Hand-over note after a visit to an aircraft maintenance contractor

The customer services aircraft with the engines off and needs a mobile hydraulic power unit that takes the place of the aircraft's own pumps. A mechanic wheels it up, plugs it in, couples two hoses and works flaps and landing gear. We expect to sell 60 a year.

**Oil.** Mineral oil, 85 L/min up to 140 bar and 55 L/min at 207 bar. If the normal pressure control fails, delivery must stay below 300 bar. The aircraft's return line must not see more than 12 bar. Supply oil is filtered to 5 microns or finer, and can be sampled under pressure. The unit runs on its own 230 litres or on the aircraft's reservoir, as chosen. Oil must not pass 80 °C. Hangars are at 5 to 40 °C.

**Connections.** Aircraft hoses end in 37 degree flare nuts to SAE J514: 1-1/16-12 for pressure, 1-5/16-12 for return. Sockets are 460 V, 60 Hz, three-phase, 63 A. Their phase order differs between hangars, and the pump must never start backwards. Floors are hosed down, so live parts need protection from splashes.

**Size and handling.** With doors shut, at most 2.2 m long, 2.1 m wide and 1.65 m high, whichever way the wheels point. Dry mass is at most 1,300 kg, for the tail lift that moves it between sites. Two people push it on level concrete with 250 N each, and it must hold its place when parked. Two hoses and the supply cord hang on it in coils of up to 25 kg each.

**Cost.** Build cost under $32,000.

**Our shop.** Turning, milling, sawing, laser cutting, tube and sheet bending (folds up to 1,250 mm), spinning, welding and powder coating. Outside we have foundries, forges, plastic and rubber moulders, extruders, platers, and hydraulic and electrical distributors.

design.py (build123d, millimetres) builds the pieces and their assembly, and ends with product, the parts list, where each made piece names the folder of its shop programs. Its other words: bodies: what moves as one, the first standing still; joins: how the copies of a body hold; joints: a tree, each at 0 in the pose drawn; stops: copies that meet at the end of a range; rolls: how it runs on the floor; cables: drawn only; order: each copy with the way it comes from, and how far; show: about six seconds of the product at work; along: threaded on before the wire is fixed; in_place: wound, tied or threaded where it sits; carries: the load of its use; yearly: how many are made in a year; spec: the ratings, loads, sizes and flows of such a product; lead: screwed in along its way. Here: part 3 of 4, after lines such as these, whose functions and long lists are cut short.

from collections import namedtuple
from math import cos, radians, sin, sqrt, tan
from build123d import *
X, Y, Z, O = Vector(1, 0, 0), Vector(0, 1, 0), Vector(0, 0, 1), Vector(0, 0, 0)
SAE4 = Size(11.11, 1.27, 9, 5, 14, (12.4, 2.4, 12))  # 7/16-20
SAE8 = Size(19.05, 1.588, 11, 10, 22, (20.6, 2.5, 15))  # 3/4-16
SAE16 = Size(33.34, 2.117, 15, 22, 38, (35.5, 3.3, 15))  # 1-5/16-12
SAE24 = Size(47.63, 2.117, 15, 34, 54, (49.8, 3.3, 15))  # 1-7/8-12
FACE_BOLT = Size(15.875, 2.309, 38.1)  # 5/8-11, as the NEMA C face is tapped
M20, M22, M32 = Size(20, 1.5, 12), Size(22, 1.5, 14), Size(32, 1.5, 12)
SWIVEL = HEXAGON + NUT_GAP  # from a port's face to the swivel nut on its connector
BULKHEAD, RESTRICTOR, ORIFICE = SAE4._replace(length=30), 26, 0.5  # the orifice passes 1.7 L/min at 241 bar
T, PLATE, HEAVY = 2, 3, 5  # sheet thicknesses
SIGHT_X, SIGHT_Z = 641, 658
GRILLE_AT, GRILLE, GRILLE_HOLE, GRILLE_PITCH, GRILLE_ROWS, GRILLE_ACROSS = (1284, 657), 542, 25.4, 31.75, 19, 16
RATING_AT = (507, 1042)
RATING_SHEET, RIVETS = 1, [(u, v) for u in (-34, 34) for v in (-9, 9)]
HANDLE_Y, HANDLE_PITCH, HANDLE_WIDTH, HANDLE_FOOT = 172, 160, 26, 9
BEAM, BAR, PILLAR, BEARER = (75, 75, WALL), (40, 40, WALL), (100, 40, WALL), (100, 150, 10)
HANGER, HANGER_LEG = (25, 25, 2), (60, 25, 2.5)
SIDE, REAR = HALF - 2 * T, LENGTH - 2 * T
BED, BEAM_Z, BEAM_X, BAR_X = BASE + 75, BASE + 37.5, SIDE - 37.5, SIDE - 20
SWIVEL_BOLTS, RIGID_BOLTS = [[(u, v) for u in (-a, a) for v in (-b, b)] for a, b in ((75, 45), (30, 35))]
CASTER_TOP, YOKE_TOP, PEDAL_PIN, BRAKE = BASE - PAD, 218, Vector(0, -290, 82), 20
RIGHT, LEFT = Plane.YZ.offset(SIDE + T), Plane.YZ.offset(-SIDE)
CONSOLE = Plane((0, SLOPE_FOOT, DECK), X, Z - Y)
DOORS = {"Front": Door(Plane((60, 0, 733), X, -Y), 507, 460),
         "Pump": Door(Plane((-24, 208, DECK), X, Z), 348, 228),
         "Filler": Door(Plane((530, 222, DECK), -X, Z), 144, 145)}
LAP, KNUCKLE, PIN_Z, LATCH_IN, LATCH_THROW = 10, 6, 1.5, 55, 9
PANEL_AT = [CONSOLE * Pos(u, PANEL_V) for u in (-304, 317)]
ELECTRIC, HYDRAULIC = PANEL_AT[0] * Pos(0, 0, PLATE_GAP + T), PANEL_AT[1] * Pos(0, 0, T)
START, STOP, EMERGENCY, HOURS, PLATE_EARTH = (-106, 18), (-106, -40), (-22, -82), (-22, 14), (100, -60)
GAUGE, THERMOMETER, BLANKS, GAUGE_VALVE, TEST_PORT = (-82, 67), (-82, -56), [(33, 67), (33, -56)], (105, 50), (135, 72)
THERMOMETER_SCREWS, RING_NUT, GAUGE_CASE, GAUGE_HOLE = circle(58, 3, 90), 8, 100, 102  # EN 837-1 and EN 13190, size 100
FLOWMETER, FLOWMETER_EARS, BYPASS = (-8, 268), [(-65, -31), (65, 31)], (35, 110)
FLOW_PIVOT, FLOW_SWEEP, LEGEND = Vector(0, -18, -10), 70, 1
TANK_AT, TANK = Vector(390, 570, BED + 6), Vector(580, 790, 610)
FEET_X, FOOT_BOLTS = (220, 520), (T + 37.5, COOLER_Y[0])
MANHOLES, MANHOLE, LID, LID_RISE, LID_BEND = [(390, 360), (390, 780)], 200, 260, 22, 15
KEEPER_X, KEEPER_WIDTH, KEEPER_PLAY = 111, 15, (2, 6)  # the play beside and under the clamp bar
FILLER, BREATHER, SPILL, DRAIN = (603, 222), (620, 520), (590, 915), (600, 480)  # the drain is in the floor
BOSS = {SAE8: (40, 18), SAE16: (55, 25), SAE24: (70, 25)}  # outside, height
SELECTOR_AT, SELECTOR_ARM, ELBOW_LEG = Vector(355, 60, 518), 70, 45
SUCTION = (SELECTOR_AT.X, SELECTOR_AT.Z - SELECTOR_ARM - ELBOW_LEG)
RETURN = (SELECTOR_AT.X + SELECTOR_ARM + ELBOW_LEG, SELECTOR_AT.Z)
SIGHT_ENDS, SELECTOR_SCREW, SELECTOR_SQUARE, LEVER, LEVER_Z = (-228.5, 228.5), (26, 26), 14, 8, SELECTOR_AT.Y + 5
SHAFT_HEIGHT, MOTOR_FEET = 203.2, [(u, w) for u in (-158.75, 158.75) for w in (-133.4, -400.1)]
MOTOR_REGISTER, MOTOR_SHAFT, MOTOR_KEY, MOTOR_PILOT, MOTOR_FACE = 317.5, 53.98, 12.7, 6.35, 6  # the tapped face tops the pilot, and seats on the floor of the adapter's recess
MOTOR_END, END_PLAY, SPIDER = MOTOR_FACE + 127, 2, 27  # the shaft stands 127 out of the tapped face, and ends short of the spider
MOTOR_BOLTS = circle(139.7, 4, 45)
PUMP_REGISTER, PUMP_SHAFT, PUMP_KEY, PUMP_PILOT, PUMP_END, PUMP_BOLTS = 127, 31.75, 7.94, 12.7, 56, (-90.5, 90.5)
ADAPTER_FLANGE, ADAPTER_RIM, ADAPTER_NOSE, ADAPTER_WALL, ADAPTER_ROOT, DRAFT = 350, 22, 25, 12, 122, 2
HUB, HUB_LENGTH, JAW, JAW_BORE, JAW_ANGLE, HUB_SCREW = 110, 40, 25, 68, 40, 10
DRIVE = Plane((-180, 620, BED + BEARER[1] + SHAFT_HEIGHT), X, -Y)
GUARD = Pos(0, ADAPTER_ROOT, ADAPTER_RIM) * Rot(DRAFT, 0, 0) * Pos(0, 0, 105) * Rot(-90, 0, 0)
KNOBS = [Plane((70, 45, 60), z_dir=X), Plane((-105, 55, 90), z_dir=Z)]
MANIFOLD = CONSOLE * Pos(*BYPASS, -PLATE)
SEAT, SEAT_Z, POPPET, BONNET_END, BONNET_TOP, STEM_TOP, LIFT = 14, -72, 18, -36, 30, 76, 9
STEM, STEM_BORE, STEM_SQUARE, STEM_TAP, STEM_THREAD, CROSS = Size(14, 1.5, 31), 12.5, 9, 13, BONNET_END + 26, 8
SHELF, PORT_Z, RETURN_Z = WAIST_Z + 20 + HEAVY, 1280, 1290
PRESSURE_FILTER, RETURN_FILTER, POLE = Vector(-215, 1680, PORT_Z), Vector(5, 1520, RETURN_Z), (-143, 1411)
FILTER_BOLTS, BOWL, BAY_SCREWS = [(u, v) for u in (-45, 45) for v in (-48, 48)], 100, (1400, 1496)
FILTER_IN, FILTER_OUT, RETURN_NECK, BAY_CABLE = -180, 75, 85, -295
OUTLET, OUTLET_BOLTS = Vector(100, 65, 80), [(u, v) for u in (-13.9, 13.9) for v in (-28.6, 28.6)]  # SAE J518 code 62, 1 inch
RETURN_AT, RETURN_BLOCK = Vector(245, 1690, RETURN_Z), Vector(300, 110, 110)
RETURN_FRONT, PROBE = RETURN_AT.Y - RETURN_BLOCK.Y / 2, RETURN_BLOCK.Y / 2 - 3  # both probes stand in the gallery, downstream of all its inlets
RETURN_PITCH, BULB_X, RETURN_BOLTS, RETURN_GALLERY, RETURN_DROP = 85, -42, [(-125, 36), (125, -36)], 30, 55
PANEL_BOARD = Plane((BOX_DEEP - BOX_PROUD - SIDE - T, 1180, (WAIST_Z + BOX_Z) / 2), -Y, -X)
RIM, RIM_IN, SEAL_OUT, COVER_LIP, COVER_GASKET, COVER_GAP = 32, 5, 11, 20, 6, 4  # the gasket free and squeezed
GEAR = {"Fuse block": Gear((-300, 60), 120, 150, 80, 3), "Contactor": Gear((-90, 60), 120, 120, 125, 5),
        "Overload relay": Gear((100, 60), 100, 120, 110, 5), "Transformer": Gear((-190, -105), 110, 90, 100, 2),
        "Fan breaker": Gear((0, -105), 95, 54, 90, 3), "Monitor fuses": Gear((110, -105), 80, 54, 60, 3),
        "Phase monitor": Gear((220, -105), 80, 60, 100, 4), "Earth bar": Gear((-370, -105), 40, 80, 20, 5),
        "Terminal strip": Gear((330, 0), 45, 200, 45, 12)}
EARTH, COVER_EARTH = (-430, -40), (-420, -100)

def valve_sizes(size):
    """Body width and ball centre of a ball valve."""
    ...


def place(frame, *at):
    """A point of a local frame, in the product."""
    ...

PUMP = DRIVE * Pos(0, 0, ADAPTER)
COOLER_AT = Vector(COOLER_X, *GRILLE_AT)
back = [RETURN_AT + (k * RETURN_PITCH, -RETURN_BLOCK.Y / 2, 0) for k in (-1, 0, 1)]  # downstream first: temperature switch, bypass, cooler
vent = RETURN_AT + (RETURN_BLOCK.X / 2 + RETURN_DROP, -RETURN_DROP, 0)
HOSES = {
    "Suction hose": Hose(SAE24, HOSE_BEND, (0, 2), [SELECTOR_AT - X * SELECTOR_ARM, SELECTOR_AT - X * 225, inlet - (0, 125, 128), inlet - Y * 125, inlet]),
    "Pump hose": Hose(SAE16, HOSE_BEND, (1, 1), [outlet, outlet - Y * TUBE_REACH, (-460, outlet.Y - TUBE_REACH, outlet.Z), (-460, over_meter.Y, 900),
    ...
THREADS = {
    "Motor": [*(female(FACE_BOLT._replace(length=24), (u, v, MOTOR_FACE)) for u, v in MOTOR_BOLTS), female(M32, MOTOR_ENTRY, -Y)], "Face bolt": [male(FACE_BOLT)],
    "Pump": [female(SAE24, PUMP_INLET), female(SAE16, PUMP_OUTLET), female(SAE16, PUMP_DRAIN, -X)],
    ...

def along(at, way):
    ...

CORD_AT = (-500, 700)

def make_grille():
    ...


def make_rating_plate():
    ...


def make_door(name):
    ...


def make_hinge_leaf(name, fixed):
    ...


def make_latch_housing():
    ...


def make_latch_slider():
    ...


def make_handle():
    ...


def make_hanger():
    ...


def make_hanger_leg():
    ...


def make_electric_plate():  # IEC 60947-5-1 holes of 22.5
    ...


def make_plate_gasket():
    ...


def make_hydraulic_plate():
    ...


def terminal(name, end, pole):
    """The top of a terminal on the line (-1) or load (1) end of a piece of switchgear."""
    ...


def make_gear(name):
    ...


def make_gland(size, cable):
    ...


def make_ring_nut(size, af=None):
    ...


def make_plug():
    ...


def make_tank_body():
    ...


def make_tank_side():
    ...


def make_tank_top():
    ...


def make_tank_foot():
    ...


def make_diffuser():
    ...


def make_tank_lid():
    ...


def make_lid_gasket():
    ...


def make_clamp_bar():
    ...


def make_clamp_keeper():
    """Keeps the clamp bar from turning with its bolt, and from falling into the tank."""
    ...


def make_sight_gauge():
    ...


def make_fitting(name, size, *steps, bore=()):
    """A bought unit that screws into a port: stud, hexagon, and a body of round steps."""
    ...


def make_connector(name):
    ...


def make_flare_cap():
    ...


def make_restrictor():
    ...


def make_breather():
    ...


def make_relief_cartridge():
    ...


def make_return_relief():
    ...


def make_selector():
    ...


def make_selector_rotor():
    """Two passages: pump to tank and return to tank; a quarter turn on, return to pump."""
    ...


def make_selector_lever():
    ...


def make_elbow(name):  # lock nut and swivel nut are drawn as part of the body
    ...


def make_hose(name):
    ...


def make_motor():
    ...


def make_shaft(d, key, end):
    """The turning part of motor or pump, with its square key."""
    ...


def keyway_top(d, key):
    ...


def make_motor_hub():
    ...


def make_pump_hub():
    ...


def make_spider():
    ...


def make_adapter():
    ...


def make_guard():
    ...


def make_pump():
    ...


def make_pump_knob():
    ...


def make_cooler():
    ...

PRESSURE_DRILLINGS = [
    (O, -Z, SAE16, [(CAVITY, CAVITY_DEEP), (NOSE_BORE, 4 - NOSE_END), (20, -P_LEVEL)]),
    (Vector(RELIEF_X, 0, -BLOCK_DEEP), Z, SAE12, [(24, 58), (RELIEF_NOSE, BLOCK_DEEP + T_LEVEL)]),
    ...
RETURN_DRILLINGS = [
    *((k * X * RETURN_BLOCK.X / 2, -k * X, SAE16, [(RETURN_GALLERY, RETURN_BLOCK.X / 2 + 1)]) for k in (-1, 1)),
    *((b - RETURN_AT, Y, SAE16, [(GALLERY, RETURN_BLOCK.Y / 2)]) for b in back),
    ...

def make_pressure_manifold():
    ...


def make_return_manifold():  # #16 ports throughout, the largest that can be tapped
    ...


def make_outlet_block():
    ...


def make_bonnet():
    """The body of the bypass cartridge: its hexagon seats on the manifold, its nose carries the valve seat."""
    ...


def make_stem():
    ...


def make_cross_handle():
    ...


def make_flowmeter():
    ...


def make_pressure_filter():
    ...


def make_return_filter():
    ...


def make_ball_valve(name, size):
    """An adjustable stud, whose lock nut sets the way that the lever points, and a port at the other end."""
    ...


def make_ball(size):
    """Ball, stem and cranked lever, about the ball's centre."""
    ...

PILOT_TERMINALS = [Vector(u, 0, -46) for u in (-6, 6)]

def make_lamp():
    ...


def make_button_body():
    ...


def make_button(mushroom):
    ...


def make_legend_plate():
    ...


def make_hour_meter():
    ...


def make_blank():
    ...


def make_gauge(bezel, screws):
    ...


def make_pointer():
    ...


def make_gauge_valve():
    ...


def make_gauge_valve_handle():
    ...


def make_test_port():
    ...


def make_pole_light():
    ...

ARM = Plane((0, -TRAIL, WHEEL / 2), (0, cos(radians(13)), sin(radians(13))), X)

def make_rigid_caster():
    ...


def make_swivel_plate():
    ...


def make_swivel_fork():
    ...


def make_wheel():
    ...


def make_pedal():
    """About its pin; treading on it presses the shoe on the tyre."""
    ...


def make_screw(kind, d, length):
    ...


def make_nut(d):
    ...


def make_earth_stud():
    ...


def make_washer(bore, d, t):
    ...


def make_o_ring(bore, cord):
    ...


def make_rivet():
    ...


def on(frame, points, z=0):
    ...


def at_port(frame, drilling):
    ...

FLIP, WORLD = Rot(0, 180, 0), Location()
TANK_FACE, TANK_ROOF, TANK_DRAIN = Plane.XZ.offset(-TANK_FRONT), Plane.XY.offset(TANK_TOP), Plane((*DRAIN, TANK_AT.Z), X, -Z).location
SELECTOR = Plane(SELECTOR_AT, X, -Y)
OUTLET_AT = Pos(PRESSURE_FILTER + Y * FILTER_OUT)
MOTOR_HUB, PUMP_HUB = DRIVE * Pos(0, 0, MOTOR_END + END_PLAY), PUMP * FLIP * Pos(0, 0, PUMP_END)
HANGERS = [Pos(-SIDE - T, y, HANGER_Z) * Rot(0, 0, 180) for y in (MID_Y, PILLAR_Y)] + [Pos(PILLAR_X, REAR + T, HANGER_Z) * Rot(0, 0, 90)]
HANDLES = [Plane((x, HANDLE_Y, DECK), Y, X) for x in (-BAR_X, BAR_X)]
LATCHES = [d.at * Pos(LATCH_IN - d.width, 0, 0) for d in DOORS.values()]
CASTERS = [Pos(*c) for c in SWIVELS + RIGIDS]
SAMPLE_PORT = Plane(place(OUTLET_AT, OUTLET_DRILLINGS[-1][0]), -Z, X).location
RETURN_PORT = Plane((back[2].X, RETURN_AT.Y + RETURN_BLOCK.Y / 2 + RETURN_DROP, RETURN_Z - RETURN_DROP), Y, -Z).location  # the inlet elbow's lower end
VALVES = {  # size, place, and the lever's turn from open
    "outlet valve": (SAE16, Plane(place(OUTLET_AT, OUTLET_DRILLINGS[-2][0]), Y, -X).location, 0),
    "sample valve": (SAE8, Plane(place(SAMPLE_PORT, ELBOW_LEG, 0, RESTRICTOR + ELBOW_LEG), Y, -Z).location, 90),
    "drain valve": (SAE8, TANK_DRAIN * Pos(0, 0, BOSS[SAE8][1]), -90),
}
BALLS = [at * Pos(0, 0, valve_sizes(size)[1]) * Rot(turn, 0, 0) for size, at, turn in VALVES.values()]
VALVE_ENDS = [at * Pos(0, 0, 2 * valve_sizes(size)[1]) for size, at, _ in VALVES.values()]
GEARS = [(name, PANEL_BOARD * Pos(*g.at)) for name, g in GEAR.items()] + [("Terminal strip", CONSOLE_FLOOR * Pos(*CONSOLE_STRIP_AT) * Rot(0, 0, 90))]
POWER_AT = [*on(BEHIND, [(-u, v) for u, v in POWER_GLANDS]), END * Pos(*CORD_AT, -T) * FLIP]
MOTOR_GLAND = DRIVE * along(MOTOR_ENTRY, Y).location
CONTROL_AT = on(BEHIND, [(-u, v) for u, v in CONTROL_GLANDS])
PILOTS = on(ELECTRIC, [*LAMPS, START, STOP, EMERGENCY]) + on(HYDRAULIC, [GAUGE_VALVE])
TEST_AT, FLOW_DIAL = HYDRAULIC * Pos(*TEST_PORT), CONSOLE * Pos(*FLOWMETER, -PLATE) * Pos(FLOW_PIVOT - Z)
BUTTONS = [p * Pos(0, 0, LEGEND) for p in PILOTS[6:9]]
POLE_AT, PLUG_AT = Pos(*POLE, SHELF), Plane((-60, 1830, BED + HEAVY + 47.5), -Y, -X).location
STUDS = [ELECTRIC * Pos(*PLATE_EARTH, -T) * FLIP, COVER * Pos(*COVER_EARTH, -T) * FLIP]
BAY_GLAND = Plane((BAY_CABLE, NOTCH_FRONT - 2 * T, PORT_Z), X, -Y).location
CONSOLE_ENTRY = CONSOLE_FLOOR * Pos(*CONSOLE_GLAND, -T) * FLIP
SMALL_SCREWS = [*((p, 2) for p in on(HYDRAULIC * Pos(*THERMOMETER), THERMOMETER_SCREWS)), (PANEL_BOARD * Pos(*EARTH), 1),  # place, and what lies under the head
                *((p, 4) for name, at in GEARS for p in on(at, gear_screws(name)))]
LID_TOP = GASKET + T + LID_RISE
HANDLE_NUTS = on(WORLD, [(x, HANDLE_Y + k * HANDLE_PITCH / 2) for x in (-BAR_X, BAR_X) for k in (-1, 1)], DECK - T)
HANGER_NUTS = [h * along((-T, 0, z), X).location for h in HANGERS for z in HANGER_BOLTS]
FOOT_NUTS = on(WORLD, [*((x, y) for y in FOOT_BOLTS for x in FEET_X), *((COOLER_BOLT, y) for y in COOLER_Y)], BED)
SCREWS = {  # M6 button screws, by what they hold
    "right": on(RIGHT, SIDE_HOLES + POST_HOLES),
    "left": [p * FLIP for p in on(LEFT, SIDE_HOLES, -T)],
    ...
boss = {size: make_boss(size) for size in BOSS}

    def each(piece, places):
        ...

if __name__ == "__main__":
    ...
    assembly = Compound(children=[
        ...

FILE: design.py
        RIGHT * Pos(*GRILLE_AT, -T) * make_grille(),  # Grille-1
        RIGHT * Pos(*RATING_AT) * make_rating_plate(),  # Rating plate-1

        *each(make_rivet(), on(RIGHT * Pos(*RATING_AT), RIVETS, RATING_SHEET)),  # Rivet
        DOORS["Front"].at * make_door("Front"),  # Front door-1
        DOORS["Pump"].at * make_door("Pump"),  # Pump door-1
        DOORS["Filler"].at * make_door("Filler"),  # Filler door-1
        DOORS["Front"].at * make_hinge_leaf("Front", True),  # Front hinge-1
        DOORS["Front"].at * make_hinge_leaf("Front", False),  # Front hinge leaf-1
        DOORS["Pump"].at * make_hinge_leaf("Pump", True),  # Pump hinge-1
        DOORS["Pump"].at * make_hinge_leaf("Pump", False),  # Pump hinge leaf-1
        DOORS["Filler"].at * make_hinge_leaf("Filler", True),  # Filler hinge-1
        DOORS["Filler"].at * make_hinge_leaf("Filler", False),  # Filler hinge leaf-1
        *each(make_latch_housing(), LATCHES),  # Latch housing
        *each(make_latch_slider(), LATCHES),  # Latch slider
        *each(make_handle(), HANDLES),  # Handle
        *each(make_screw("button", 8, 30), [p * Pos(0, 0, T + HANDLE_FOOT) for p in HANDLE_NUTS]),  # Handle screw
        *each(make_hanger(), HANGERS),  # Hanger
        *each(make_hanger_leg(), [h * Pos(HANGER_LEG[0] / 2, 0) for h in HANGERS]),  # Hanger leg
        *each(make_screw("socket", 8, 25), [p * Pos(0, 0, T + HANGER_LEG[2]) for p in HANGER_NUTS]),  # Hanger screw
        *each(make_screw("button", 6, 12), [p for group in SCREWS.values() for p in group]),  # Panel screw
        # Casters
        *each(make_swivel_plate(), CASTERS[:2]),  # Swivel plate
        *each(make_swivel_fork(), CASTERS[:2]),  # Swivel fork
        *each(make_pedal(), [c * Pos(PEDAL_PIN) for c in CASTERS[:2]]),  # Brake pedal
        *each(make_rigid_caster(), CASTERS[2:]),  # Rigid fork
        *each(make_wheel(), [c * Pos(ARM.origin) * Rot(0, 90, 0) for c in CASTERS[:2]]),  # Front wheel
        *each(make_wheel(), [c * Pos(ARM.origin) * Rot(0, 90, 0) for c in CASTERS[2:]]),  # Rear wheel
        *each(make_screw("hex", 12, 25), [p * FLIP for c in CASTERS[:2] for p in on(c, SWIVEL_BOLTS, CASTER_TOP - 10)]),  # Swivel bolt
        *each(make_screw("socket", 12, 70), [p * FLIP for c in CASTERS[2:] for p in on(c, RIGID_BOLTS, YOKE_TOP - 10)]),  # Rigid bolt
        # Tank
        Pos(TANK_AT) * make_tank_body(),  # Tank body-1
        *each(make_tank_side(), [Plane(TANK_AT + k * X * TANK.X / 2, k * Y, k * X) for k in (1, -1)]),  # Tank side
        Pos(TANK_AT + Z * TANK.Z) * make_tank_top(),  # Tank top-1
        *each(make_tank_foot(), [Pos(x, 0, BED) for x in FEET_X]),  # Tank foot
        *each(boss[SAE24], [*on(TANK_FACE, [SUCTION, RETURN]), TANK_ROOF * Pos(*FILLER)]),  # Large boss
        *each(boss[SAE16], on(TANK_ROOF, [BREATHER, SPILL])),  # Medium boss
        *each(boss[SAE8], [*on(TANK_FACE, [(SIGHT_X, SIGHT_Z + v) for v in SIGHT_ENDS]), TANK_DRAIN]),  # Small boss
        TANK_FACE * Pos(*RETURN, -PLATE) * FLIP * make_diffuser(),  # Diffuser-1
        *each(make_clamp_bar(), on(TANK_ROOF, MANHOLES, -PLATE)),  # Clamp bar
        *each(make_clamp_keeper(), on(TANK_ROOF, [(x + k * KEEPER_X, y) for x, y in MANHOLES for k in (-1, 1)], -PLATE)),  # Clamp keeper
        *each(make_lid_gasket(), on(TANK_ROOF, MANHOLES)),  # Lid gasket
        *each(make_tank_lid(), [p * FLIP for p in on(TANK_ROOF, MANHOLES, LID_TOP - T / 2)]),  # Tank lid
        *each(make_washer(17, 30, 3), on(TANK_ROOF, MANHOLES, LID_TOP)),  # Lid washer
        *each(make_screw("hex", 16, 55), on(TANK_ROOF, MANHOLES, LID_TOP + 3)),  # Lid bolt
        *each(make_screw("hex", 8, 25), [p * Pos(0, 0, TANK_AT.Z - BED) for p in FOOT_NUTS]),  # Foot bolt
        TANK_FACE * Pos(SIGHT_X, SIGHT_Z, BOSS[SAE8][1]) * make_sight_gauge(),  # Sight gauge-1
        TANK_ROOF * Pos(*FILLER, BOSS[SAE24][1]) * make_fitting("Filler plug", SAE24),  # Filler plug-1
        TANK_ROOF * Pos(*BREATHER, BOSS[SAE16][1]) * make_breather(),  # Breather-1
        SELECTOR * make_selector(),  # Selector-1
        SELECTOR * make_selector_rotor(),  # Selector rotor-1
        SELECTOR * Pos(0, 0, LEVER_Z) * make_selector_lever(),  # Selector lever-1
        SELECTOR * Pos(0, 0, LEVER_Z + LEVER) * make_washer(6.4, 24, 2),  # Lever washer-1
        SELECTOR * Pos(0, 0, LEVER_Z + LEVER + 2) * make_screw("button", 6, 12),  # Lever screw-1
        *each(make_elbow("Tank elbow"), [Plane(SELECTOR_AT + way * SELECTOR_ARM, Y, way) for way in (-Z, X)]),  # Tank elbow
        *each(make_connector("Large connector"), [*on(TANK_FACE, [SUCTION, RETURN], BOSS[SAE24][1]), along(RETURN_FILTER + Y * RETURN_NECK, Y)]),  # Large connector
        # Drive
        DRIVE * make_motor(),  # Motor-1
        DRIVE * make_shaft(MOTOR_SHAFT, MOTOR_KEY, MOTOR_END),  # Motor shaft-1
        MOTOR_HUB * make_motor_hub(),  # Motor hub-1
        MOTOR_HUB * make_spider(),  # Spider-1
        PUMP_HUB * Rot(0, 0, 180) * make_pump_hub(),  # Pump hub-1
        PUMP_HUB * Rot(0, 0, 180) * Pos(0, 0, -PUMP_END) * make_shaft(PUMP_SHAFT, PUMP_KEY, PUMP_END),  # Pump shaft-1
        *each(make_screw("set", 8, 16), [hub * along((keyway_top(d, key) - 0.2 + 16, 0, -HUB_SCREW), X).location for hub, d, key in (
            (MOTOR_HUB, MOTOR_SHAFT, MOTOR_KEY), (PUMP_HUB * Rot(0, 0, 180), PUMP_SHAFT, PUMP_KEY))]),  # Set screw
        DRIVE * make_adapter(),  # Adapter-1
        DRIVE * GUARD * make_guard(),  # Guard-1
        PUMP * make_pump(),  # Pump-1
        *each(make_pump_knob(), [PUMP * k.location for k in KNOBS]),  # Pump knob
        *each(make_screw("socket", FACE_BOLT.d, FACE_BOLT.length), on(DRIVE, MOTOR_BOLTS, ADAPTER_RIM)),  # Face bolt
        *each(make_screw("socket", 16, 45), on(PUMP, [(u, 0) for u in PUMP_BOLTS], 20)),  # Pump bolt
        *each(make_screw("hex", 16, 50), [Pos(place(DRIVE, u, -SHAFT_HEIGHT - BEARER[2], w)) * FLIP for u, w in MOTOR_FEET]),  # Motor bolt
        *each(make_nut(16), [Pos(place(DRIVE, u, 18 - SHAFT_HEIGHT, w)) for u, w in MOTOR_FEET]),  # Motor nut
        Pos(COOLER_AT) * make_cooler(),  # Cooler-1
        # Pressure side
        MANIFOLD * make_pressure_manifold(),  # Pressure manifold-1
        MANIFOLD * make_bonnet(),  # Bypass bonnet-1
        MANIFOLD * make_stem(),  # Bypass stem-1
        MANIFOLD * Pos(0, 0, STEM_TOP + 0.5 - CROSS) * make_cross_handle(),  # Cross handle-1
        MANIFOLD * Pos(0, 0, STEM_TOP + 0.5) * make_washer(5.3, 15, 2),  # Handle washer-1
        MANIFOLD * Pos(0, 0, STEM_TOP + 2.5) * make_screw("button", 5, 12),  # Stem screw-1
        at_port(MANIFOLD, PRESSURE_DRILLINGS[1]) * make_relief_cartridge(),  # Relief cartridge-1
        at_port(MANIFOLD, PRESSURE_DRILLINGS[4]) * make_connector("Check valve"),  # Check valve-1
        at_port(MANIFOLD, PRESSURE_DRILLINGS[3]) * make_fitting("Gallery plug", SAE16),  # Gallery plug-1
        at_port(MANIFOLD, PRESSURE_DRILLINGS[6]) * make_fitting("Gauge tap", SAE4, (12, 12, 30)),  # Gauge tap-1
        CONSOLE * Pos(*FLOWMETER, -PLATE) * make_flowmeter(),  # Flowmeter-1
        FLOW_DIAL * Rot(0, 0, FLOW_SWEEP / 2) * make_pointer(),  # Flow pointer-1
        Pos(PRESSURE_FILTER) * make_pressure_filter(),  # Pressure filter-1
        OUTLET_AT * make_outlet_block(),  # Outlet block-1
        OUTLET_AT * along(Y * 1.4, Y).location * make_o_ring(33, 3.5),  # Flange O-ring-1
        *each(make_screw("socket", 12, 80), [OUTLET_AT * along((u, OUTLET.Y, v), Y).location for u, v in OUTLET_BOLTS]),  # Outlet bolt
        VALVES["outlet valve"][1] * make_ball_valve("Ball valve", SAE16),  # Ball valve-1
        BALLS[0] * make_ball(SAE16),  # Ball valve lever-1
        *each(make_ball_valve("Small valve", SAE8), [at for size, at, _ in VALVES.values() if size == SAE8]),  # Small valve
        *each(make_ball(SAE8), BALLS[1:]),  # Small valve lever
        SAMPLE_PORT * make_restrictor(),  # Restrictor-1
        SAMPLE_PORT * Pos(0, 0, RESTRICTOR) * make_elbow("Sample elbow"),  # Sample elbow-1
        VALVE_ENDS[0] * make_connector("Outlet connector"),  # Outlet connector-1
        RETURN_PORT * make_connector("Return connector"),  # Return connector-1
        *each(make_connector("Small connector"), VALVE_ENDS[1:]),  # Small connector
        *each(make_flare_cap(), [p * Pos(0, 0, SWIVEL) for p in VALVE_ENDS[1:]]),  # Flare cap
        # Return side
        Pos(RETURN_AT) * make_return_manifold(),  # Return manifold-1
        Pos(RETURN_FILTER) * make_return_filter(),  # Return filter-1
        Plane(RETURN_AT - X * RETURN_BLOCK.X / 2, -Y, -X) * make_elbow("Filter elbow"),  # Filter elbow-1
        *each(make_elbow("Inlet elbow"), [Plane(RETURN_AT + RETURN_DRILLINGS[6][0], -Z, Y), Plane(RETURN_AT + RETURN_DRILLINGS[1][0], -Y, X)]),  # Inlet elbow
        along(vent, -Y) * make_return_relief(),  # Return relief-1
        at_port(Pos(RETURN_AT), RETURN_DRILLINGS[2]) * make_fitting("Temperature switch", SAE16, (10, -PROBE, 0), (34, 12, 70)),  # Temperature switch-1

        at_port(Pos(RETURN_AT), RETURN_DRILLINGS[5]) * make_fitting("Thermometer bulb", SAE8, (8, -PROBE, 25)),  # Thermometer bulb-1
        *each(make_screw("socket", 8, 20), [p * FLIP for at, points in ((PRESSURE_FILTER, FILTER_BOLTS), (RETURN_FILTER, FILTER_BOLTS), (RETURN_AT, RETURN_BOLTS))
                                            for p in on(Pos(at.X, at.Y), points, SHELF - HEAVY)]),  # Shelf screw
        WORLD * make_hose("Suction hose"),  # Suction hose-1
        WORLD * make_hose("Pump hose"),  # Pump hose-1
        WORLD * make_hose("Filter hose"),  # Filter hose-1
        WORLD * make_hose("Bypass hose"),  # Bypass hose-1
        WORLD * make_hose("Case hose"),  # Case hose-1
        WORLD * make_hose("Cooler hose"),  # Cooler hose-1
        WORLD * make_hose("Spill hose"),  # Spill hose-1
        WORLD * make_hose("Return hose"),  # Return hose-1

        # Instruments
        ELECTRIC * make_electric_plate(),  # Electric plate-1
        PANEL_AT[0] * make_plate_gasket(),  # Plate gasket-1
        HYDRAULIC * make_hydraulic_plate(),  # Hydraulic plate-1
        *each(make_lamp(), PILOTS[:6]),  # Lamp
        BUTTONS[0] * make_button_body(),  # Start body-1
        BUTTONS[1] * make_button_body(),  # Stop body-1
        BUTTONS[2] * make_button_body(),  # Emergency body-1
        PILOTS[8] * make_washer(22.5, 90, LEGEND),  # Emergency collar-1
        *each(make_legend_plate(), PILOTS[6:8]),  # Legend plate
        BUTTONS[0] * make_button(False),  # Start button-1
        BUTTONS[1] * make_button(False),  # Stop button-1
        BUTTONS[2] * make_button(True),  # Emergency button-1
        ELECTRIC * Pos(*HOURS) * make_hour_meter(),  # Hour meter-1
        HYDRAULIC * Pos(*GAUGE) * make_gauge(108, []),  # Pressure gauge-1
        HYDRAULIC * Pos(*GAUGE) * Rot(0, 0, 135) * make_pointer(),  # Pressure pointer-1
        HYDRAULIC * Pos(*THERMOMETER) * make_gauge(105, THERMOMETER_SCREWS),  # Thermometer-1
        HYDRAULIC * Pos(*THERMOMETER) * Rot(0, 0, 120) * make_pointer(),  # Thermometer pointer-1
        *each(make_blank(), on(HYDRAULIC, BLANKS)),  # Blanking plug
        PILOTS[-1] * make_gauge_valve(),  # Gauge valve-1
        PILOTS[-1] * make_gauge_valve_handle(),  # Gauge valve handle-1
        TEST_AT * make_test_port(),  # Test port-1
        TEST_AT * Pos(0, 0, -T) * make_ring_nut(BULKHEAD, 17.5),  # Bulkhead nut-1
        POLE_AT * make_pole_light(),  # Pole light-1
        *each(make_ring_nut(M22), [*(p * Pos(0, 0, -T) for p in PILOTS), POLE_AT * Pos(0, 0, -HEAVY)]),  # Ring nut
        # Switchgear
        GEARS[0][1] * make_gear("Fuse block"),  # Fuse block-1
        GEARS[1][1] * make_gear("Contactor"),  # Contactor-1
        GEARS[2][1] * make_gear("Overload relay"),  # Overload relay-1
        GEARS[3][1] * make_gear("Transformer"),  # Transformer-1
        GEARS[4][1] * make_gear("Fan breaker"),  # Fan breaker-1
        GEARS[5][1] * make_gear("Monitor fuses"),  # Monitor fuses-1
        GEARS[6][1] * make_gear("Phase monitor"),  # Phase monitor-1
        GEARS[7][1] * make_gear("Earth bar"),  # Earth bar-1
        *each(make_gear("Terminal strip"), [at for _, at in GEARS[8:]]),  # Terminal strip
        *each(make_screw("button", 5, 14), [p * Pos(0, 0, grip) for p, grip in SMALL_SCREWS]),  # Small screw
        *each(make_nut(5), [*(p * FLIP * Pos(0, 0, T) for p, _ in SMALL_SCREWS), *(p * Pos(0, 0, 2) for p in STUDS)]),  # Small nut
        *each(make_earth_stud(), STUDS),  # Earth stud
        *each(make_washer(5.3, 14, 1), [PANEL_BOARD * Pos(*EARTH), *(p * Pos(0, 0, 1) for p in STUDS)]),  # Earth lug
        *each(make_gland(M32, 24), [*POWER_AT, MOTOR_GLAND]),  # Power gland
        *each(make_ring_nut(M32), [p * Pos(0, 0, -T) for p in POWER_AT]),  # Power gland nut
        *each(make_gland(M20, 10), [*CONTROL_AT, BAY_GLAND, CONSOLE_ENTRY]),  # Control gland
        *each(make_ring_nut(M20), [p * Pos(0, 0, -T) for p in (*CONTROL_AT, BAY_GLAND, CONSOLE_ENTRY)]),  # Control gland nut
        PLUG_AT * make_plug(),  # Mains plug-1
    ])


# The product

def n(name, *numbers):
    return [f"{name}-{i}" for i in numbers or (1,)]


def upto(name, last, first=1):
    return n(name, *range(first, last + 1))


def ones(*names):
    return [f"{name}-1" for name in names]


def threads(name):
    return {"threads": THREADS[name]} if name in THREADS else {}


def screws(*groups):
    holders = [g for g in SCREWS for _ in SCREWS[g]]
    return [f"Panel screw-{i}" for i, g in enumerate(holders, 1) if g in groups]


def put(way, travel, *copies):
    return {"put": [c for group in copies for c in ([group] if isinstance(group, str) else group)], "from": way, "travel": travel}


def lead(*copies, path):
    return {"put": list(copies), "path": path}


def group(name, first, *steps):
    return {"group": name, "steps": [{"put": first}, *steps]}


def welds(these, those):
    return [[a, b, "weld"] for a in these for b in those]


def hinge(name, at, axis, span=None, on="frame", kind="hinge", **more):
    return {"name": name, "type": kind, "on": on, "moves": name, "at": at, "axis": axis, **({"range": span} if span else {}), **more}


def wire(d, *ways, finish="black rubber"):
    return {"d": d, "finish": finish, "through": [["frame", at, way] for at, way in ways]}


STEEL, STAINLESS, TURNING, PAINT, DARK = "mild steel S235", "stainless steel 304", "free-cutting steel 11SMnPb30", "#e4e6e8 paint", "dark grey paint"
MADE = {
    (STEEL, DARK): ["Side rail", "Front rail", "Cross rail", "Cooler rail", "Motor rail", "Front post", "Mid post", "Rear post", "Deck rail", "Console rail", "Head rail",
                    "Roof rail", "Waist rail", "Shelf rail", "Rafter", "Swivel pad", "Rigid pad", "Shelf", "Box", "Box end", "Box rim", "Guard", "Selector lever"],
    (STEEL, PAINT): ["Step", "Bay wall", "Console", "Front panel", "Deck", "Roof", "Right panel", "Left panel", "End panel", "Box cover", "Grille", "Front door", "Pump door",
                     "Filler door", "Hanger", "Hanger leg", "Electric plate", "Hydraulic plate", "Console box", "Console box end", "Filter hatch"],
    (STAINLESS, "stainless steel"): ["Tank body", "Tank side", "Tank top", "Tank foot", "Large boss", "Medium boss", "Small boss", "Diffuser", "Clamp bar", "Tank lid",
                                     "Clamp keeper", "Rating plate", "Cross handle"],
    (TURNING, "zinc steel"): ["Pressure manifold", "Outlet block"],
    ("steel C45", "blackened steel"): ["Motor hub", "Pump hub"],
    ("aluminium 6061-T6", "aluminium"): ["Return manifold", "Handle"],
    ("cast iron", DARK): ["Adapter"],
    ("foam", "black rubber"): ["Lid gasket", "Cover gasket", "Plate gasket"],  # closed-cell nitrile sponge, which bears the oil
}
STANDARD = {"Rivet": "RIVET 3x3", "Handle screw": "ISO7380 M8x30", "Hanger screw": "ISO4762 M8x25", "Panel screw": "ISO7380 M6x12", "Swivel bolt": "ISO4017 M12x25",
            "Rigid bolt": "ISO4762 M12x70", "Lid washer": "NYLON M16", "Lid bolt": "ISO4017 M16x55", "Foot bolt": "ISO4017 M8x25", "Lever screw": "ISO7380 M6x12",
            "Set screw": "ISO4026 M8x16", "Pump bolt": "ISO4762 M16x45", "Motor bolt": "ISO4017 M16x50", "Standoff": f"STANDOFF M6x{T + COVER_GAP}",
            "Stem screw": "ISO7380 M5x12", "Flange O-ring": "ORING 33x3.5", "Outlet bolt": "ISO4762 M12x80", "Shelf screw": "ISO4762 M8x20", "Small screw": "ISO7380 M5x14",
            "Small nut": "ISO7040 M5", "Motor nut": "ISO7040 M16", "Clinch nut": "CLINCH M6"}
ZINC, BLACK, CHROME = ("steel", "zinc steel"), ("PA6", "black plastic"), ("stainless steel", "chrome")
HOSE_TYPES = {name: ("compact spiral, 280 bar" if name in ("Pump hose", "Filter hose") else "wire helix, 12 bar") + f", least bend radius {hose.bend}, "
              + " and ".join(("straight", "90 degree tube", "twice bent tube")[k] for k in hose.tubes) for name, hose in HOSES.items()}
UNITS = {  # what is ordered: its pieces, each with material, finish and, where it is not solid, grams
    **{f"weld-on piano hinge, 6 knuckle, {d.length - 2 * LAP - 6} long": {f"{k} hinge": (STEEL, PAINT), f"{k} hinge leaf": (STEEL, PAINT)} for k, d in DOORS.items()},
    "snap-in flush slam latch, spring loaded": {"Latch housing": BLACK, "Latch slider": BLACK},
    "sprung swivel caster 203 x 64 with tread brake, 600 kg": {"Swivel plate": ZINC, "Swivel fork": ZINC, "Brake pedal": ZINC, "Front wheel": ("cast iron", DARK)},
    "sprung rigid caster 203 x 64, 600 kg": {"Rigid fork": ZINC, "Rear wheel": ("cast iron", DARK)},
    "oil level sight gauge, 457 centres, SAE 8 banjo bolts": {"Sight gauge": ("glass", "#d9534f plastic", 400)},
    "hex plug SAE 24 with O-ring": {"Filler plug": ZINC}, "hex plug SAE 16 with O-ring": {"Gallery plug": ZINC},
    "desiccant breather 3 micron, SAE 16": {"Breather": ("PA6", "#3a6ea5 plastic", 900)},
    "four-way ball valve SAE 24 with 90 degree stops": {"Selector": ZINC, "Selector rotor": ZINC},
    "washer 6.4 x 24 x 2": {"Lever washer": ZINC}, "washer 5.3 x 15 x 2": {"Handle washer": ZINC}, "ring terminal M5 for earth": {"Earth lug": ("copper", "copper")},
    "weld stud M5 x 12": {"Earth stud": ("steel", "copper")}, "socket head screw 5/8-11 x 1-1/2": {"Face bolt": ZINC},
    "knurled rivet nut M8, flush head, for a wall of 6": {"Rivet nut": ZINC},
    "elbow, adjustable stud SAE 24 to swivel nut JIC 24": {"Tank elbow": ZINC}, "long elbow, adjustable stud SAE 16 to swivel nut JIC 24": {"Filter elbow": ZINC},
    "street elbow SAE 16 with adjustable stud": {"Inlet elbow": ZINC},
    "street elbow SAE 8 with adjustable stud, 350 bar": {"Sample elbow": ZINC},
    "straight fitting SAE 24 to JIC 24": {"Large connector": ZINC},
    "hose fitting SAE 16 to JIC 12": {"Outlet connector": ZINC}, "check valve for the return hose, JIC 16 to SAE 16, opens at 0.1 bar": {"Return connector": ZINC},
    "straight fitting SAE 8 to JIC 8": {"Small connector": ZINC},
    "cap JIC 8": {"Flare cap": ZINC}, f"restrictor fitting SAE 8, orifice {ORIFICE}": {"Restrictor": ZINC}, "bulkhead lock nut 7/16-20": {"Bulkhead nut": ZINC},
    "balanced needle valve cartridge, 350 bar, 115 L/min, with hardened seat, O-rings and square spindle": {"Bypass bonnet": ZINC, "Bypass stem": ("steel", "stainless steel")},
    "three-phase motor 460 V 30 kW 1770 rpm, TEFC, NEMA 324TC, with an M32 cable entry": {"Motor": ("cast iron", "#3a6ea5 paint", 255000), "Motor shaft": ("steel", "steel")},
    "jaw coupling spider 110, polyester elastomer, 400 N m": {"Spider": ("TPU", "#d9a441 plastic")},
    "pressure-compensated piston pump 57 cm3, 280 bar, torque-limited to 160 N m, pressure shaft seal for 12 bar, SAE C": {"Pump": ("cast iron", DARK, 32000), "Pump shaft": ("steel", "steel"), "Pump knob": ZINC},
    "air-oil cooler with guarded fan 460 V 370 W": {"Cooler": ("aluminium", "black paint", 32000)},
    "differential-area relief cartridge 259 bar with O-rings": {"Relief cartridge": ZINC}, "in-line check valve JIC 16 to SAE 16, 350 bar": {"Check valve": ZINC},
    "test coupling SAE 4, 400 bar": {"Gauge tap": ZINC}, "in-line relief valve SAE 16, 10.3 bar": {"Return relief": ZINC},
    "dial flowmeter 0-115 L/min, 350 bar, with swivel nut JIC 16 at its outlet": {"Flowmeter": ("steel", "white paint", 4500), "Flow pointer": BLACK},
    "pressure filter 2 micron, 420 bar, with clog switch": {"Pressure filter": ("steel", "zinc steel", 19000)},
    "return filter 5 micron, 25 bar, with a bypass that opens at 1.7 bar": {"Return filter": ("aluminium", "aluminium", 9000)},
    "ball valve SAE 16 with adjustable stud, 350 bar, with lever and stops": {"Ball valve": ZINC, "Ball valve lever": ("steel", "red paint")},
    "ball valve SAE 8 with adjustable stud, 350 bar, with lever and stops": {"Small valve": ZINC, "Small valve lever": ("steel", "red paint")},
    "temperature switch 71 C, changeover, 120 V, SAE 16": {"Temperature switch": ("brass", "brass")},
    "capillary thermometer 100 dial, 0-120 C": {"Thermometer": ("stainless steel", "white paint", 500), "Thermometer pointer": BLACK},
    "thermometer bulb SAE 8": {"Thermometer bulb": ("brass", "brass")},
    "pressure gauge 100 dial, 0-414 bar, clip-in": {"Pressure gauge": ("PA6", "white plastic", 500), "Pressure pointer": BLACK},
    **{f"{name.lower()} assembly, {HOSE_TYPES[name]} ends with swivel nuts and O-ring port adapters": {name: ("rubber NBR", "black rubber")} for name in HOSES},
    "LED pilot lamp 22 mm, 120 V 1 W": {"Lamp": ("PC V0", "#e8a317 plastic")},
    "push button 22 mm, spring return, make contact 120 V": {"Start body": BLACK, "Start button": ("PA6", "green plastic")},
    "push button 22 mm, spring return, break contact 120 V": {"Stop body": BLACK, "Stop button": ("PA6", "red plastic")},
    "emergency stop button 22 mm, latching, turn to release, break contact 120 V": {"Emergency body": BLACK, "Emergency button": ("PA6", "red plastic")},
    "collar 90 for an emergency stop": {"Emergency collar": ("PA6", "yellow plastic")}, "snap-in hour meter 120 V": {"Hour meter": BLACK},
    "legend plate for a hole of 22.5": {"Legend plate": BLACK},
    "snap-in blanking plug 70": {"Blanking plug": ("PA6", "light grey plastic")},
    "panel needle valve 1/4 inch, 400 bar": {"Gauge valve": CHROME, "Gauge valve handle": CHROME}, "bulkhead elbow JIC 4 with cap": {"Test port": ZINC},
    "LED pole lamp 70 mm, 120 V 4 W, with moulded-in cable": {"Pole light": ("PC V0", "green plastic", 350)}, "ring nut M22 x 1.5": {"Ring nut": ZINC},
    "fuse block with three class J fuses 70 A": {"Fuse block": ("bakelite", "black plastic", 1500)},
    "contactor 65 A, coil 120 V, with auxiliary contact": {"Contactor": ("PA6-GF30 V0", "grey plastic", 1400)},
    "thermal overload relay 53 A, with break and make contacts": {"Overload relay": ("PA6-GF30 V0", "grey plastic", 600)},
    "motor circuit breaker 460 V, three poles, overload trip 0.9-1.25 A": {"Fan breaker": ("PA6-GF30 V0", "grey plastic", 300)},
    "fuse holder with three class CC fuses 2 A": {"Monitor fuses": ("PA6 V0", "grey plastic", 200)},
    "phase monitor relay 460 V, makes when the sequence is right and all phases are there": {"Phase monitor": ("PA6 V0", "grey plastic", 200)},
    "earth bar, 10 terminals to 25 mm2": {"Earth bar": ("brass", "brass")},
    "control transformer 460/120 V 150 W, fused on both sides": {"Transformer": ("steel", DARK, 3000)},
    "finger-safe terminal strip, 12 poles": {"Terminal strip": ("PA6 V0", "grey plastic", 250)},
    "cable gland M32": {"Power gland": BLACK}, "gland nut M32": {"Power gland nut": BLACK},
    "cable gland M20": {"Control gland": BLACK}, "gland nut M20": {"Control gland nut": BLACK},
    "three-phase plug 460 V 63 A, 3P+E with earth pin": {"Mains plug": ("PA6 V0", "red plastic", 900)},
}

OUT, UP_SLOPE = CONSOLE.z_dir, CONSOLE.y_dir
BUTTON_NAMES, KNOB_NAMES, SIDES = ("start", "stop", "emergency"), ("flow knob", "pressure knob"), ("left", "right")
WHEELS = dict(zip([f"{a} {b} wheel" for a in ("front", "rear") for b in SIDES], n("Front wheel", 1, 2) + n("Rear wheel", 1, 2)))
VALVE_PARTS = dict(zip(VALVES, [(f"{v}-{i}", f"{v} lever-{i}") for v, i in (("Ball valve", 1), ("Small valve", 1), ("Small valve", 2))]))
SHUT = 360 * LIFT / STEM.pitch
NUT_HOSTS = n("Deck rail", 2, 2, 1, 1) + n("Front rail", 1, 1) + n("Cooler rail", 1, 1, 1, 2) + n("Mid post", 2, 2) + n("Rear post", 2, 2, 1, 1)
LOCKED = [(n("Set screw", 1), "Motor hub-1"), (n("Set screw", 2), "Pump hub-1"), (upto("Face bolt", 4), "Motor-1"), (upto("Pump bolt", 2), "Adapter-1"),
          (ones("Stem screw"), "Bypass stem-1"), (ones("Lever screw"), "Selector rotor-1"),
          *((upto(f"{kind} bolt", 4 * i, 4 * i - 3), f"{kind} pad-{i}") for kind in ("Swivel", "Rigid") for i in (1, 2))]
SPANS = ones("Front rail") + upto("Cross rail", 3) + upto("Cooler rail", 2)


def valve_mouth(name):
    size, at, _ = VALVES[name]
    return place(at, 0, 0, 2 * valve_sizes(size)[1] - size.length - 2)


def pole(copy, end, number):
    name, at = GEARS[copy]
    return place(at, terminal(name, end, number))


def link(d, a, b, *onward, finish="red plastic"):
    """A single core in the box, laid in a plane clear of the switchgear."""
    over = [Vector(-SIDE + 32, *tuple(a + (b - a) * k)[1:]) for k in (0.1, 0.9)]
    way = (over[1] - over[0]).normalized()
    return wire(d, (a, -X), *((p, way) for p in over), (b, X), *onward, finish=finish)


def from_strip(number, to):
    return wire(2, (pole(CONSOLE_STRIP, 1, number), OUT), (to, OUT), finish="red plastic")


def mouth(gland):
    return place(gland, 0, 0, -12)


def run(gland, *ways, d=10):
    """A cable out through a gland of the box."""
    return wire(d, (mouth(gland), X), (place(gland, 0, 0, 40), X), *ways)


def earth(d, number, gland, *ways):
    """The earth core of a cable, from a terminal of its own on the earth bar."""
    return link(d, EARTHS[number], mouth(gland), (place(gland, 0, 0, 40), X), *ways, finish=GREEN)


GREEN = "green plastic"
# Contactor poles: coil, holding contact, three phases. Overload relay: break contact, make contact, three phases. Phase monitor: three phases, contact.
FUSES, CONTACTOR, OVERLOAD, TRANSFORMER, FAN_BREAKER, MONITOR_FUSES, MONITOR, EARTH_BAR, BOX_STRIP, CONSOLE_STRIP = range(10)
# Poles of both terminal strips. The chain: LIVE, phase monitor, overload, SOUND, temperature switch, READY, emergency stop and stop, HELD, start or holding contact, RUN, coil.
NEUTRAL, LIVE, SOUND, READY, HELD, RUN, TRIPPED, HOT, CLOGGED = range(9)
EARTHS = [pole(EARTH_BAR, end, i) for i in range(GEAR["Earth bar"].poles) for end in (-1, 1)]
TO_MOTOR = [(place(MOTOR_GLAND, 0, 0, 175), -Z), (place(DRIVE, THREADS["Motor"][-1]["to"]), -Z)]
TO_CONSOLE = [((-400, 690, 960), -Y), (place(CONSOLE_ENTRY, 0, 0, 40), OUT), (mouth(CONSOLE_ENTRY), OUT)]
TO_FAN = [((-200, 780, 1040), X), ((100, 1200, 900), Y), (COOLER_AT - X * 215, X)]
TO_POLE = [((-300, 1000, 1120), Y), (place(POLE_AT, 0, 0, -46), Z)]
TO_THERMOSTAT = [((-300, 1000, 1040), Y), ((back[0].X, 1200, 1150), Z), ((back[0].X, 1320, RETURN_Z), Y), (back[0] - Y * 70, Y)]
TO_FILTER = [(place(BAY_GLAND, 0, 0, 250), Y), (mouth(BAY_GLAND), Y), ((BAY_CABLE, 1600, PORT_Z), Y), (PRESSURE_FILTER + (-18, 5, 52), X)]
CONSOLE_CORES = (NEUTRAL, LIVE, READY, HELD, RUN, TRIPPED, HOT, CLOGGED)
CORES = [[(BOX_STRIP, 1, k) for k in nets] for nets in (CONSOLE_CORES, (RUN, NEUTRAL), (SOUND, READY, HOT), (LIVE, CLOGGED))]
CONTROL_CABLES = [(TO_CONSOLE, CORES[0]), (TO_FAN, [(FAN_BREAKER, 1, i) for i in range(3)]), *zip((TO_POLE, TO_THERMOSTAT, TO_FILTER), CORES[1:])]
ON_STRIP = {NEUTRAL: [(TRANSFORMER, 1, 1), (CONTACTOR, 1, 0)], LIVE: [(TRANSFORMER, 1, 0), (MONITOR, -1, 3), (OVERLOAD, -1, 1)], SOUND: [(OVERLOAD, 1, 0)],
            TRIPPED: [(OVERLOAD, 1, 1)], HELD: [(CONTACTOR, -1, 1)], RUN: [(CONTACTOR, 1, 1), (CONTACTOR, -1, 0)]}
INDICATORS = [*zip(PILOTS, (LIVE, READY, RUN, TRIPPED, HOT, CLOGGED)), (ELECTRIC * Pos(*HOURS), RUN)]

START_LEADS, STOP_LEADS, EMERGENCY_LEADS = ([place(at, t) for t in PILOT_TERMINALS] for at in BUTTONS)
CABLES = [
    # Supply cord and motor cable, three phases and earth each. The cord is 15 m long, and the cables are tied to the frame
    wire(24, (place(PLUG_AT, 0, 0, 225), -X), ((CORD_AT[0], 1900, 590), Z), ((CORD_AT[0], 1790, CORD_AT[1]), -Y), ((CORD_AT[0], 1720, CORD_AT[1]), -Y), ((-380, 1570, 900), Z),
         (place(POWER_AT[0], 0, 0, 45), -X), (mouth(POWER_AT[0]), -X)),
    run(POWER_AT[1], *TO_MOTOR, d=24),
    *(link(7, a, b, finish="black plastic") for i in range(3) for a, b in (
        (mouth(POWER_AT[0]), pole(FUSES, -1, i)), (pole(FUSES, 1, i), pole(CONTACTOR, -1, i + 2)), (pole(CONTACTOR, 1, i + 2), pole(OVERLOAD, -1, i + 2)),
        (pole(OVERLOAD, 1, i + 2), mouth(POWER_AT[1])), (pole(CONTACTOR, 1, i + 2), pole(FAN_BREAKER, -1, i)))),
    # Earth: from the cord to the bar, and on to box, neutral, cover, motor, console, fan and both switches, one core to a terminal
    link(7, mouth(POWER_AT[0]), EARTHS[0], finish=GREEN), link(7, EARTHS[8], place(PANEL_BOARD, EARTH[0], EARTH[1] + 6, 1), finish=GREEN),
    link(3, EARTHS[9], pole(BOX_STRIP, -1, NEUTRAL), finish=GREEN), wire(3, (EARTHS[6], -X), (place(STUDS[1], 6, 0, 2), -X), finish=GREEN),
    earth(7, 1, POWER_AT[1], *TO_MOTOR), earth(3, 2, CONTROL_AT[0], *TO_CONSOLE, (place(STUDS[0], 6, 0, 2), OUT)),
    *(earth(3, number, CONTROL_AT[i], *CONTROL_CABLES[i][0]) for number, i in ((3, 1), (5, 3), (7, 4))),

    # Control circuit in the box, and its cables with their cores
    *(link(3, pole(FUSES, 1, i), pole(TRANSFORMER, -1, i)) for i in range(2)), link(3, pole(MONITOR, 1, 3), pole(OVERLOAD, -1, 0)),
    *(link(3, pole(*a, i), pole(*b, i)) for i in range(3) for a, b in (((FUSES, 1), (MONITOR_FUSES, -1)), ((MONITOR_FUSES, 1), (MONITOR, -1)))),
    *(link(3, pole(*a), pole(BOX_STRIP, -1, net)) for net, ends in ON_STRIP.items() for a in ends),
    *(run(gland, *route) for gland, (route, _) in zip(CONTROL_AT, CONTROL_CABLES)),
    *(link(3, pole(*a), mouth(gland)) for gland, (_, cores) in zip(CONTROL_AT, CONTROL_CABLES) for a in cores),
    # Console: lamps and hour meter, then the three buttons in series
    *(wire(2, (mouth(CONSOLE_ENTRY), OUT), (pole(CONSOLE_STRIP, -1, net), -OUT), finish="red plastic") for net in CONSOLE_CORES),
    *(from_strip(k, place(at, t)) for at, net in INDICATORS for k, t in zip((NEUTRAL, net), PILOT_TERMINALS)),
    from_strip(READY, EMERGENCY_LEADS[0]), from_strip(HELD, START_LEADS[0]), from_strip(RUN, START_LEADS[1]),
    *(wire(2, (a[1], -OUT), (b[0], OUT), finish="red plastic") for a, b in ((EMERGENCY_LEADS, STOP_LEADS), (STOP_LEADS, START_LEADS))),
    wire(6, (place(at_port(MANIFOLD, PRESSURE_DRILLINGS[6]), 0, 0, 30), UP_SLOPE), (place(CONSOLE, 200, 230, -170), X), (place(PILOTS[-1], 0, 0, -42), OUT)),
    *(wire(6, (place(PILOTS[-1], 0, 0, -42), -OUT), (at, OUT)) for at in (place(HYDRAULIC, *GAUGE, -45), place(TEST_AT, 0, 0, -42))),
    wire(3, (place(HYDRAULIC, *THERMOMETER, -45), -OUT), ((250, 900, 1220), Y), ((RETURN_AT.X + BULB_X, 1280, 1270), Y), (RETURN_AT + (BULB_X, -RETURN_BLOCK.Y / 2 - 25, 0), Y), finish="copper"),
]

product = {
    "name": "Mobile hydraulic power unit",
    "yearly": 60,
    "pieces": {
        **{name: {"folder": name.lower().replace(" ", "_"), "material": material, "finish": finish, **threads(name)}
           for (material, finish), names in MADE.items() for name in names},
        **{name: {"bought": standard} for name, standard in STANDARD.items()},
        **{name: {"bought": unit, **dict(zip(("material", "finish", "grams"), made_of)), **threads(name)}
           for unit, parts in UNITS.items() for name, made_of in parts.items()},
    },
    "bodies": {
        "frame": ones("Side rail"),
        "drive": ones("Motor shaft", "Motor hub", "Spider", "Pump hub", "Pump shaft") + upto("Set screw", 2),
        "bypass": ones("Bypass stem", "Cross handle", "Handle washer", "Stem screw"),
        "selector": ones("Selector rotor", "Selector lever", "Lever washer", "Lever screw"),
        "pointer": ones("Pressure pointer"), "flow": ones("Flow pointer"), "temperature": ones("Thermometer pointer"), "gauge valve": ones("Gauge valve handle"),
        **{name: [parts[1]] for name, parts in VALVE_PARTS.items()},
        **{name: n("Pump knob", i) for i, name in enumerate(KNOB_NAMES, 1)},
        **{name: ones(f"{name.title()} button") for name in BUTTON_NAMES},
        **{f"{k.lower()} door": ones(f"{k} door", f"{k} hinge leaf") + n("Latch housing", i) for i, k in enumerate(DOORS, 1)},
        **{f"{k.lower()} latch": n("Latch slider", i) for i, k in enumerate(DOORS, 1)},
        **{f"{side} {body}": n(piece, i) for i, side in enumerate(SIDES, 1) for body, piece in (("swivel", "Swivel fork"), ("brake", "Brake pedal"))},
        **{name: [copy] for name, copy in WHEELS.items()},
    },
    "joins": [
        # MIG on frame and cabinet, TIG on the tank
        *welds(SPANS, upto("Side rail", 2)), *welds(upto("Motor rail", 2), ["Cross rail-2", "Cooler rail-1"]),
        *(w for i in (1, 2) for a, b in (("Front post", "Side rail"), ("Mid post", "Side rail"), ("Rear post", "Side rail"), ("Deck rail", "Front post"), ("Deck rail", "Mid post"),
                                         ("Roof rail", "Rear post"), ("Rafter", "Deck rail"), ("Waist rail", "Mid post"), ("Waist rail", "Rear post")) for w in welds(n(a, i), n(b, i))),
        *welds(n("Waist rail", 3), ["Mid post-2", "Rear post-2"]), *welds(ones("Console rail"), upto("Deck rail", 2)),
        *welds(ones("Head rail"), upto("Mid post", 2) + upto("Roof rail", 2) + upto("Rafter", 2)), *welds(upto("Shelf rail", 2), upto("Waist rail", 2) + ones("Shelf")),
        *welds(upto("Swivel pad", 2), ones("Cross rail")), *welds(upto("Rigid pad", 2), n("Cooler rail", 2)), *welds(n("Rigid pad", 1), n("Side rail", 2)),
        *welds(n("Rigid pad", 2), n("Side rail", 1)), *welds(ones("Step"), upto("Side rail", 2) + n("Cross rail", 3)),
        *welds(ones("Console"), upto("Rafter", 2) + ones("Console rail", "Head rail")), *welds(n("Shelf rail", 3), upto("Roof rail", 2)),
        # Both electrical boxes are seam welded all round
        *welds(ones("Box"), n("Waist rail", 2, 3)), *welds(upto("Box end", 2), ones("Box", "Box rim")), *welds(ones("Box"), ones("Box rim")),
        *welds(upto("Console box end", 2), ones("Console box", "Console")), *welds(ones("Console box"), ones("Console")),
        *welds(ones("Front panel"), ones("Deck", "Front hinge")), *welds(ones("Deck"), ones("Pump hinge", "Filler hinge")), *welds(ones("Grille"), ones("Right panel")),
        *welds(n("Earth stud", 1), ones("Electric plate")), *welds(n("Earth stud", 2), ones("Box cover")),
        *([f"{k} door-1", f"{k} hinge leaf-1", "weld"] for k in DOORS), *([f"Hanger-{i}", f"Hanger leg-{i}", "weld"] for i in (1, 2, 3)),
        *welds(ones("Tank body"), ones("Diffuser", "Tank top") + upto("Tank side", 2) + upto("Tank foot", 2) + upto("Large boss", 2) + upto("Small boss", 3)),
        *welds(ones("Tank top"), upto("Tank side", 2) + upto("Medium boss", 2) + n("Large boss", 3) + upto("Clamp keeper", 4)),
        *([f"Latch housing-{i}", f"{k} door-1", "snap"] for i, k in enumerate(DOORS, 1)),
        ["Hour meter-1", "Electric plate-1", "snap"], *([c, "Hydraulic plate-1", "snap"] for c in upto("Blanking plug", 2) + ones("Pressure gauge")),
        *([f"Rivet nut-{i}", host, "crimp"] for i, host in enumerate(NUT_HOSTS, 1)),
        *([c, "Console-1", "press"] for c in upto("Clinch nut", 8)), *([c, "Shelf-1", "press"] for c in n("Clinch nut", 9, 10)),
        *([c, "End panel-1", "press"] for c in upto("Clinch nut", 14, 11)), *([c, "Box rim-1", "press"] for c in upto("Standoff", 10)),
        ["Cover gasket-1", "Box cover-1", "glue"],
        *([a, b, "glue"] for these, b in LOCKED for a in these),
        ["Mains plug-1", "Step-1", "rests"],
    ],
    "joints": [
        hinge("drive", DRIVE.origin, Y),
        hinge("bypass", MANIFOLD.position, -OUT, [0, SHUT], kind="screw", pitch=STEM.pitch),
        hinge("selector", SELECTOR_AT, Y, [0, 90], holds_by=ones("Selector", "Selector rotor")),
        hinge("pointer", place(HYDRAULIC, *GAUGE), -OUT, [0, 270], holds_by="load"),
        hinge("flow", FLOW_DIAL.position, -OUT, [0, FLOW_SWEEP], holds_by="load"),
        hinge("temperature", place(HYDRAULIC, *THERMOMETER), -OUT, [-15, 255], holds_by="load"),
        # The gauge valve's stem screws some turns in and out; its lift is left out
        hinge("gauge valve", PILOTS[-1].position, OUT, holds_by=ones("Gauge valve", "Gauge valve handle")),
        *(hinge(name, ball.position, Plane(ball).x_dir, span, holds_by=list(VALVE_PARTS[name]))
          for name, ball, span in zip(VALVES, BALLS, ([-90, 0], [-90, 0], [0, 90]))),
        # The pump's knobs are screws that lock nuts keep set; their lift is left out
        *(hinge(name, place(PUMP, k.origin), k.z_dir if i == 1 else -Y, holds_by=["Pump-1", f"Pump knob-{i}"]) for i, (name, k) in enumerate(zip(KNOB_NAMES, KNOBS), 1)),
        *(hinge(name, at.position, -OUT, [0, 4], kind="slide") for name, at in zip(BUTTON_NAMES[:2], BUTTONS)),
        # A twist releases the emergency stop; only its stroke is a joint
        hinge("emergency", BUTTONS[2].position, -OUT, [0, 4], kind="slide", holds_by=ones("Emergency body", "Emergency button")),
        *(hinge(f"{k.lower()} door", place(d.at, 0, 0, PIN_Z), d.at.y_dir, [0, end], holds_by="hand", after={f"{k.lower()} latch": LATCH_THROW})
          for (k, d), end in zip(DOORS.items(), (169, 179, 178))),
        *(hinge(f"{k.lower()} latch", at.position, d.at.x_dir, [0, LATCH_THROW], f"{k.lower()} door", "slide") for (k, d), at in zip(DOORS.items(), LATCHES)),
        *(hinge(f"{side} swivel", c.position, Z) for side, c in zip(SIDES, CASTERS)),
        *(hinge(f"{side} brake", place(c, PEDAL_PIN), X, [0, BRAKE], f"{side} swivel", holds_by=[f"Swivel fork-{i}", f"Brake pedal-{i}"])
          for i, (side, c) in enumerate(zip(SIDES, CASTERS), 1)),
        *(hinge(name, place(c, ARM.origin), X, on=on_body) for name, c, on_body in zip(WHEELS, CASTERS, ("left swivel", "right swivel", "frame", "frame"))),
    ],
    "stops": [{"joint": "bypass", "at": end, "between": ones("Bypass stem", "Bypass bonnet")} for end in (0, SHUT)],
    "rolls": {"along": -Y, "wheels": [list(w) for w in WHEELS.items()]},
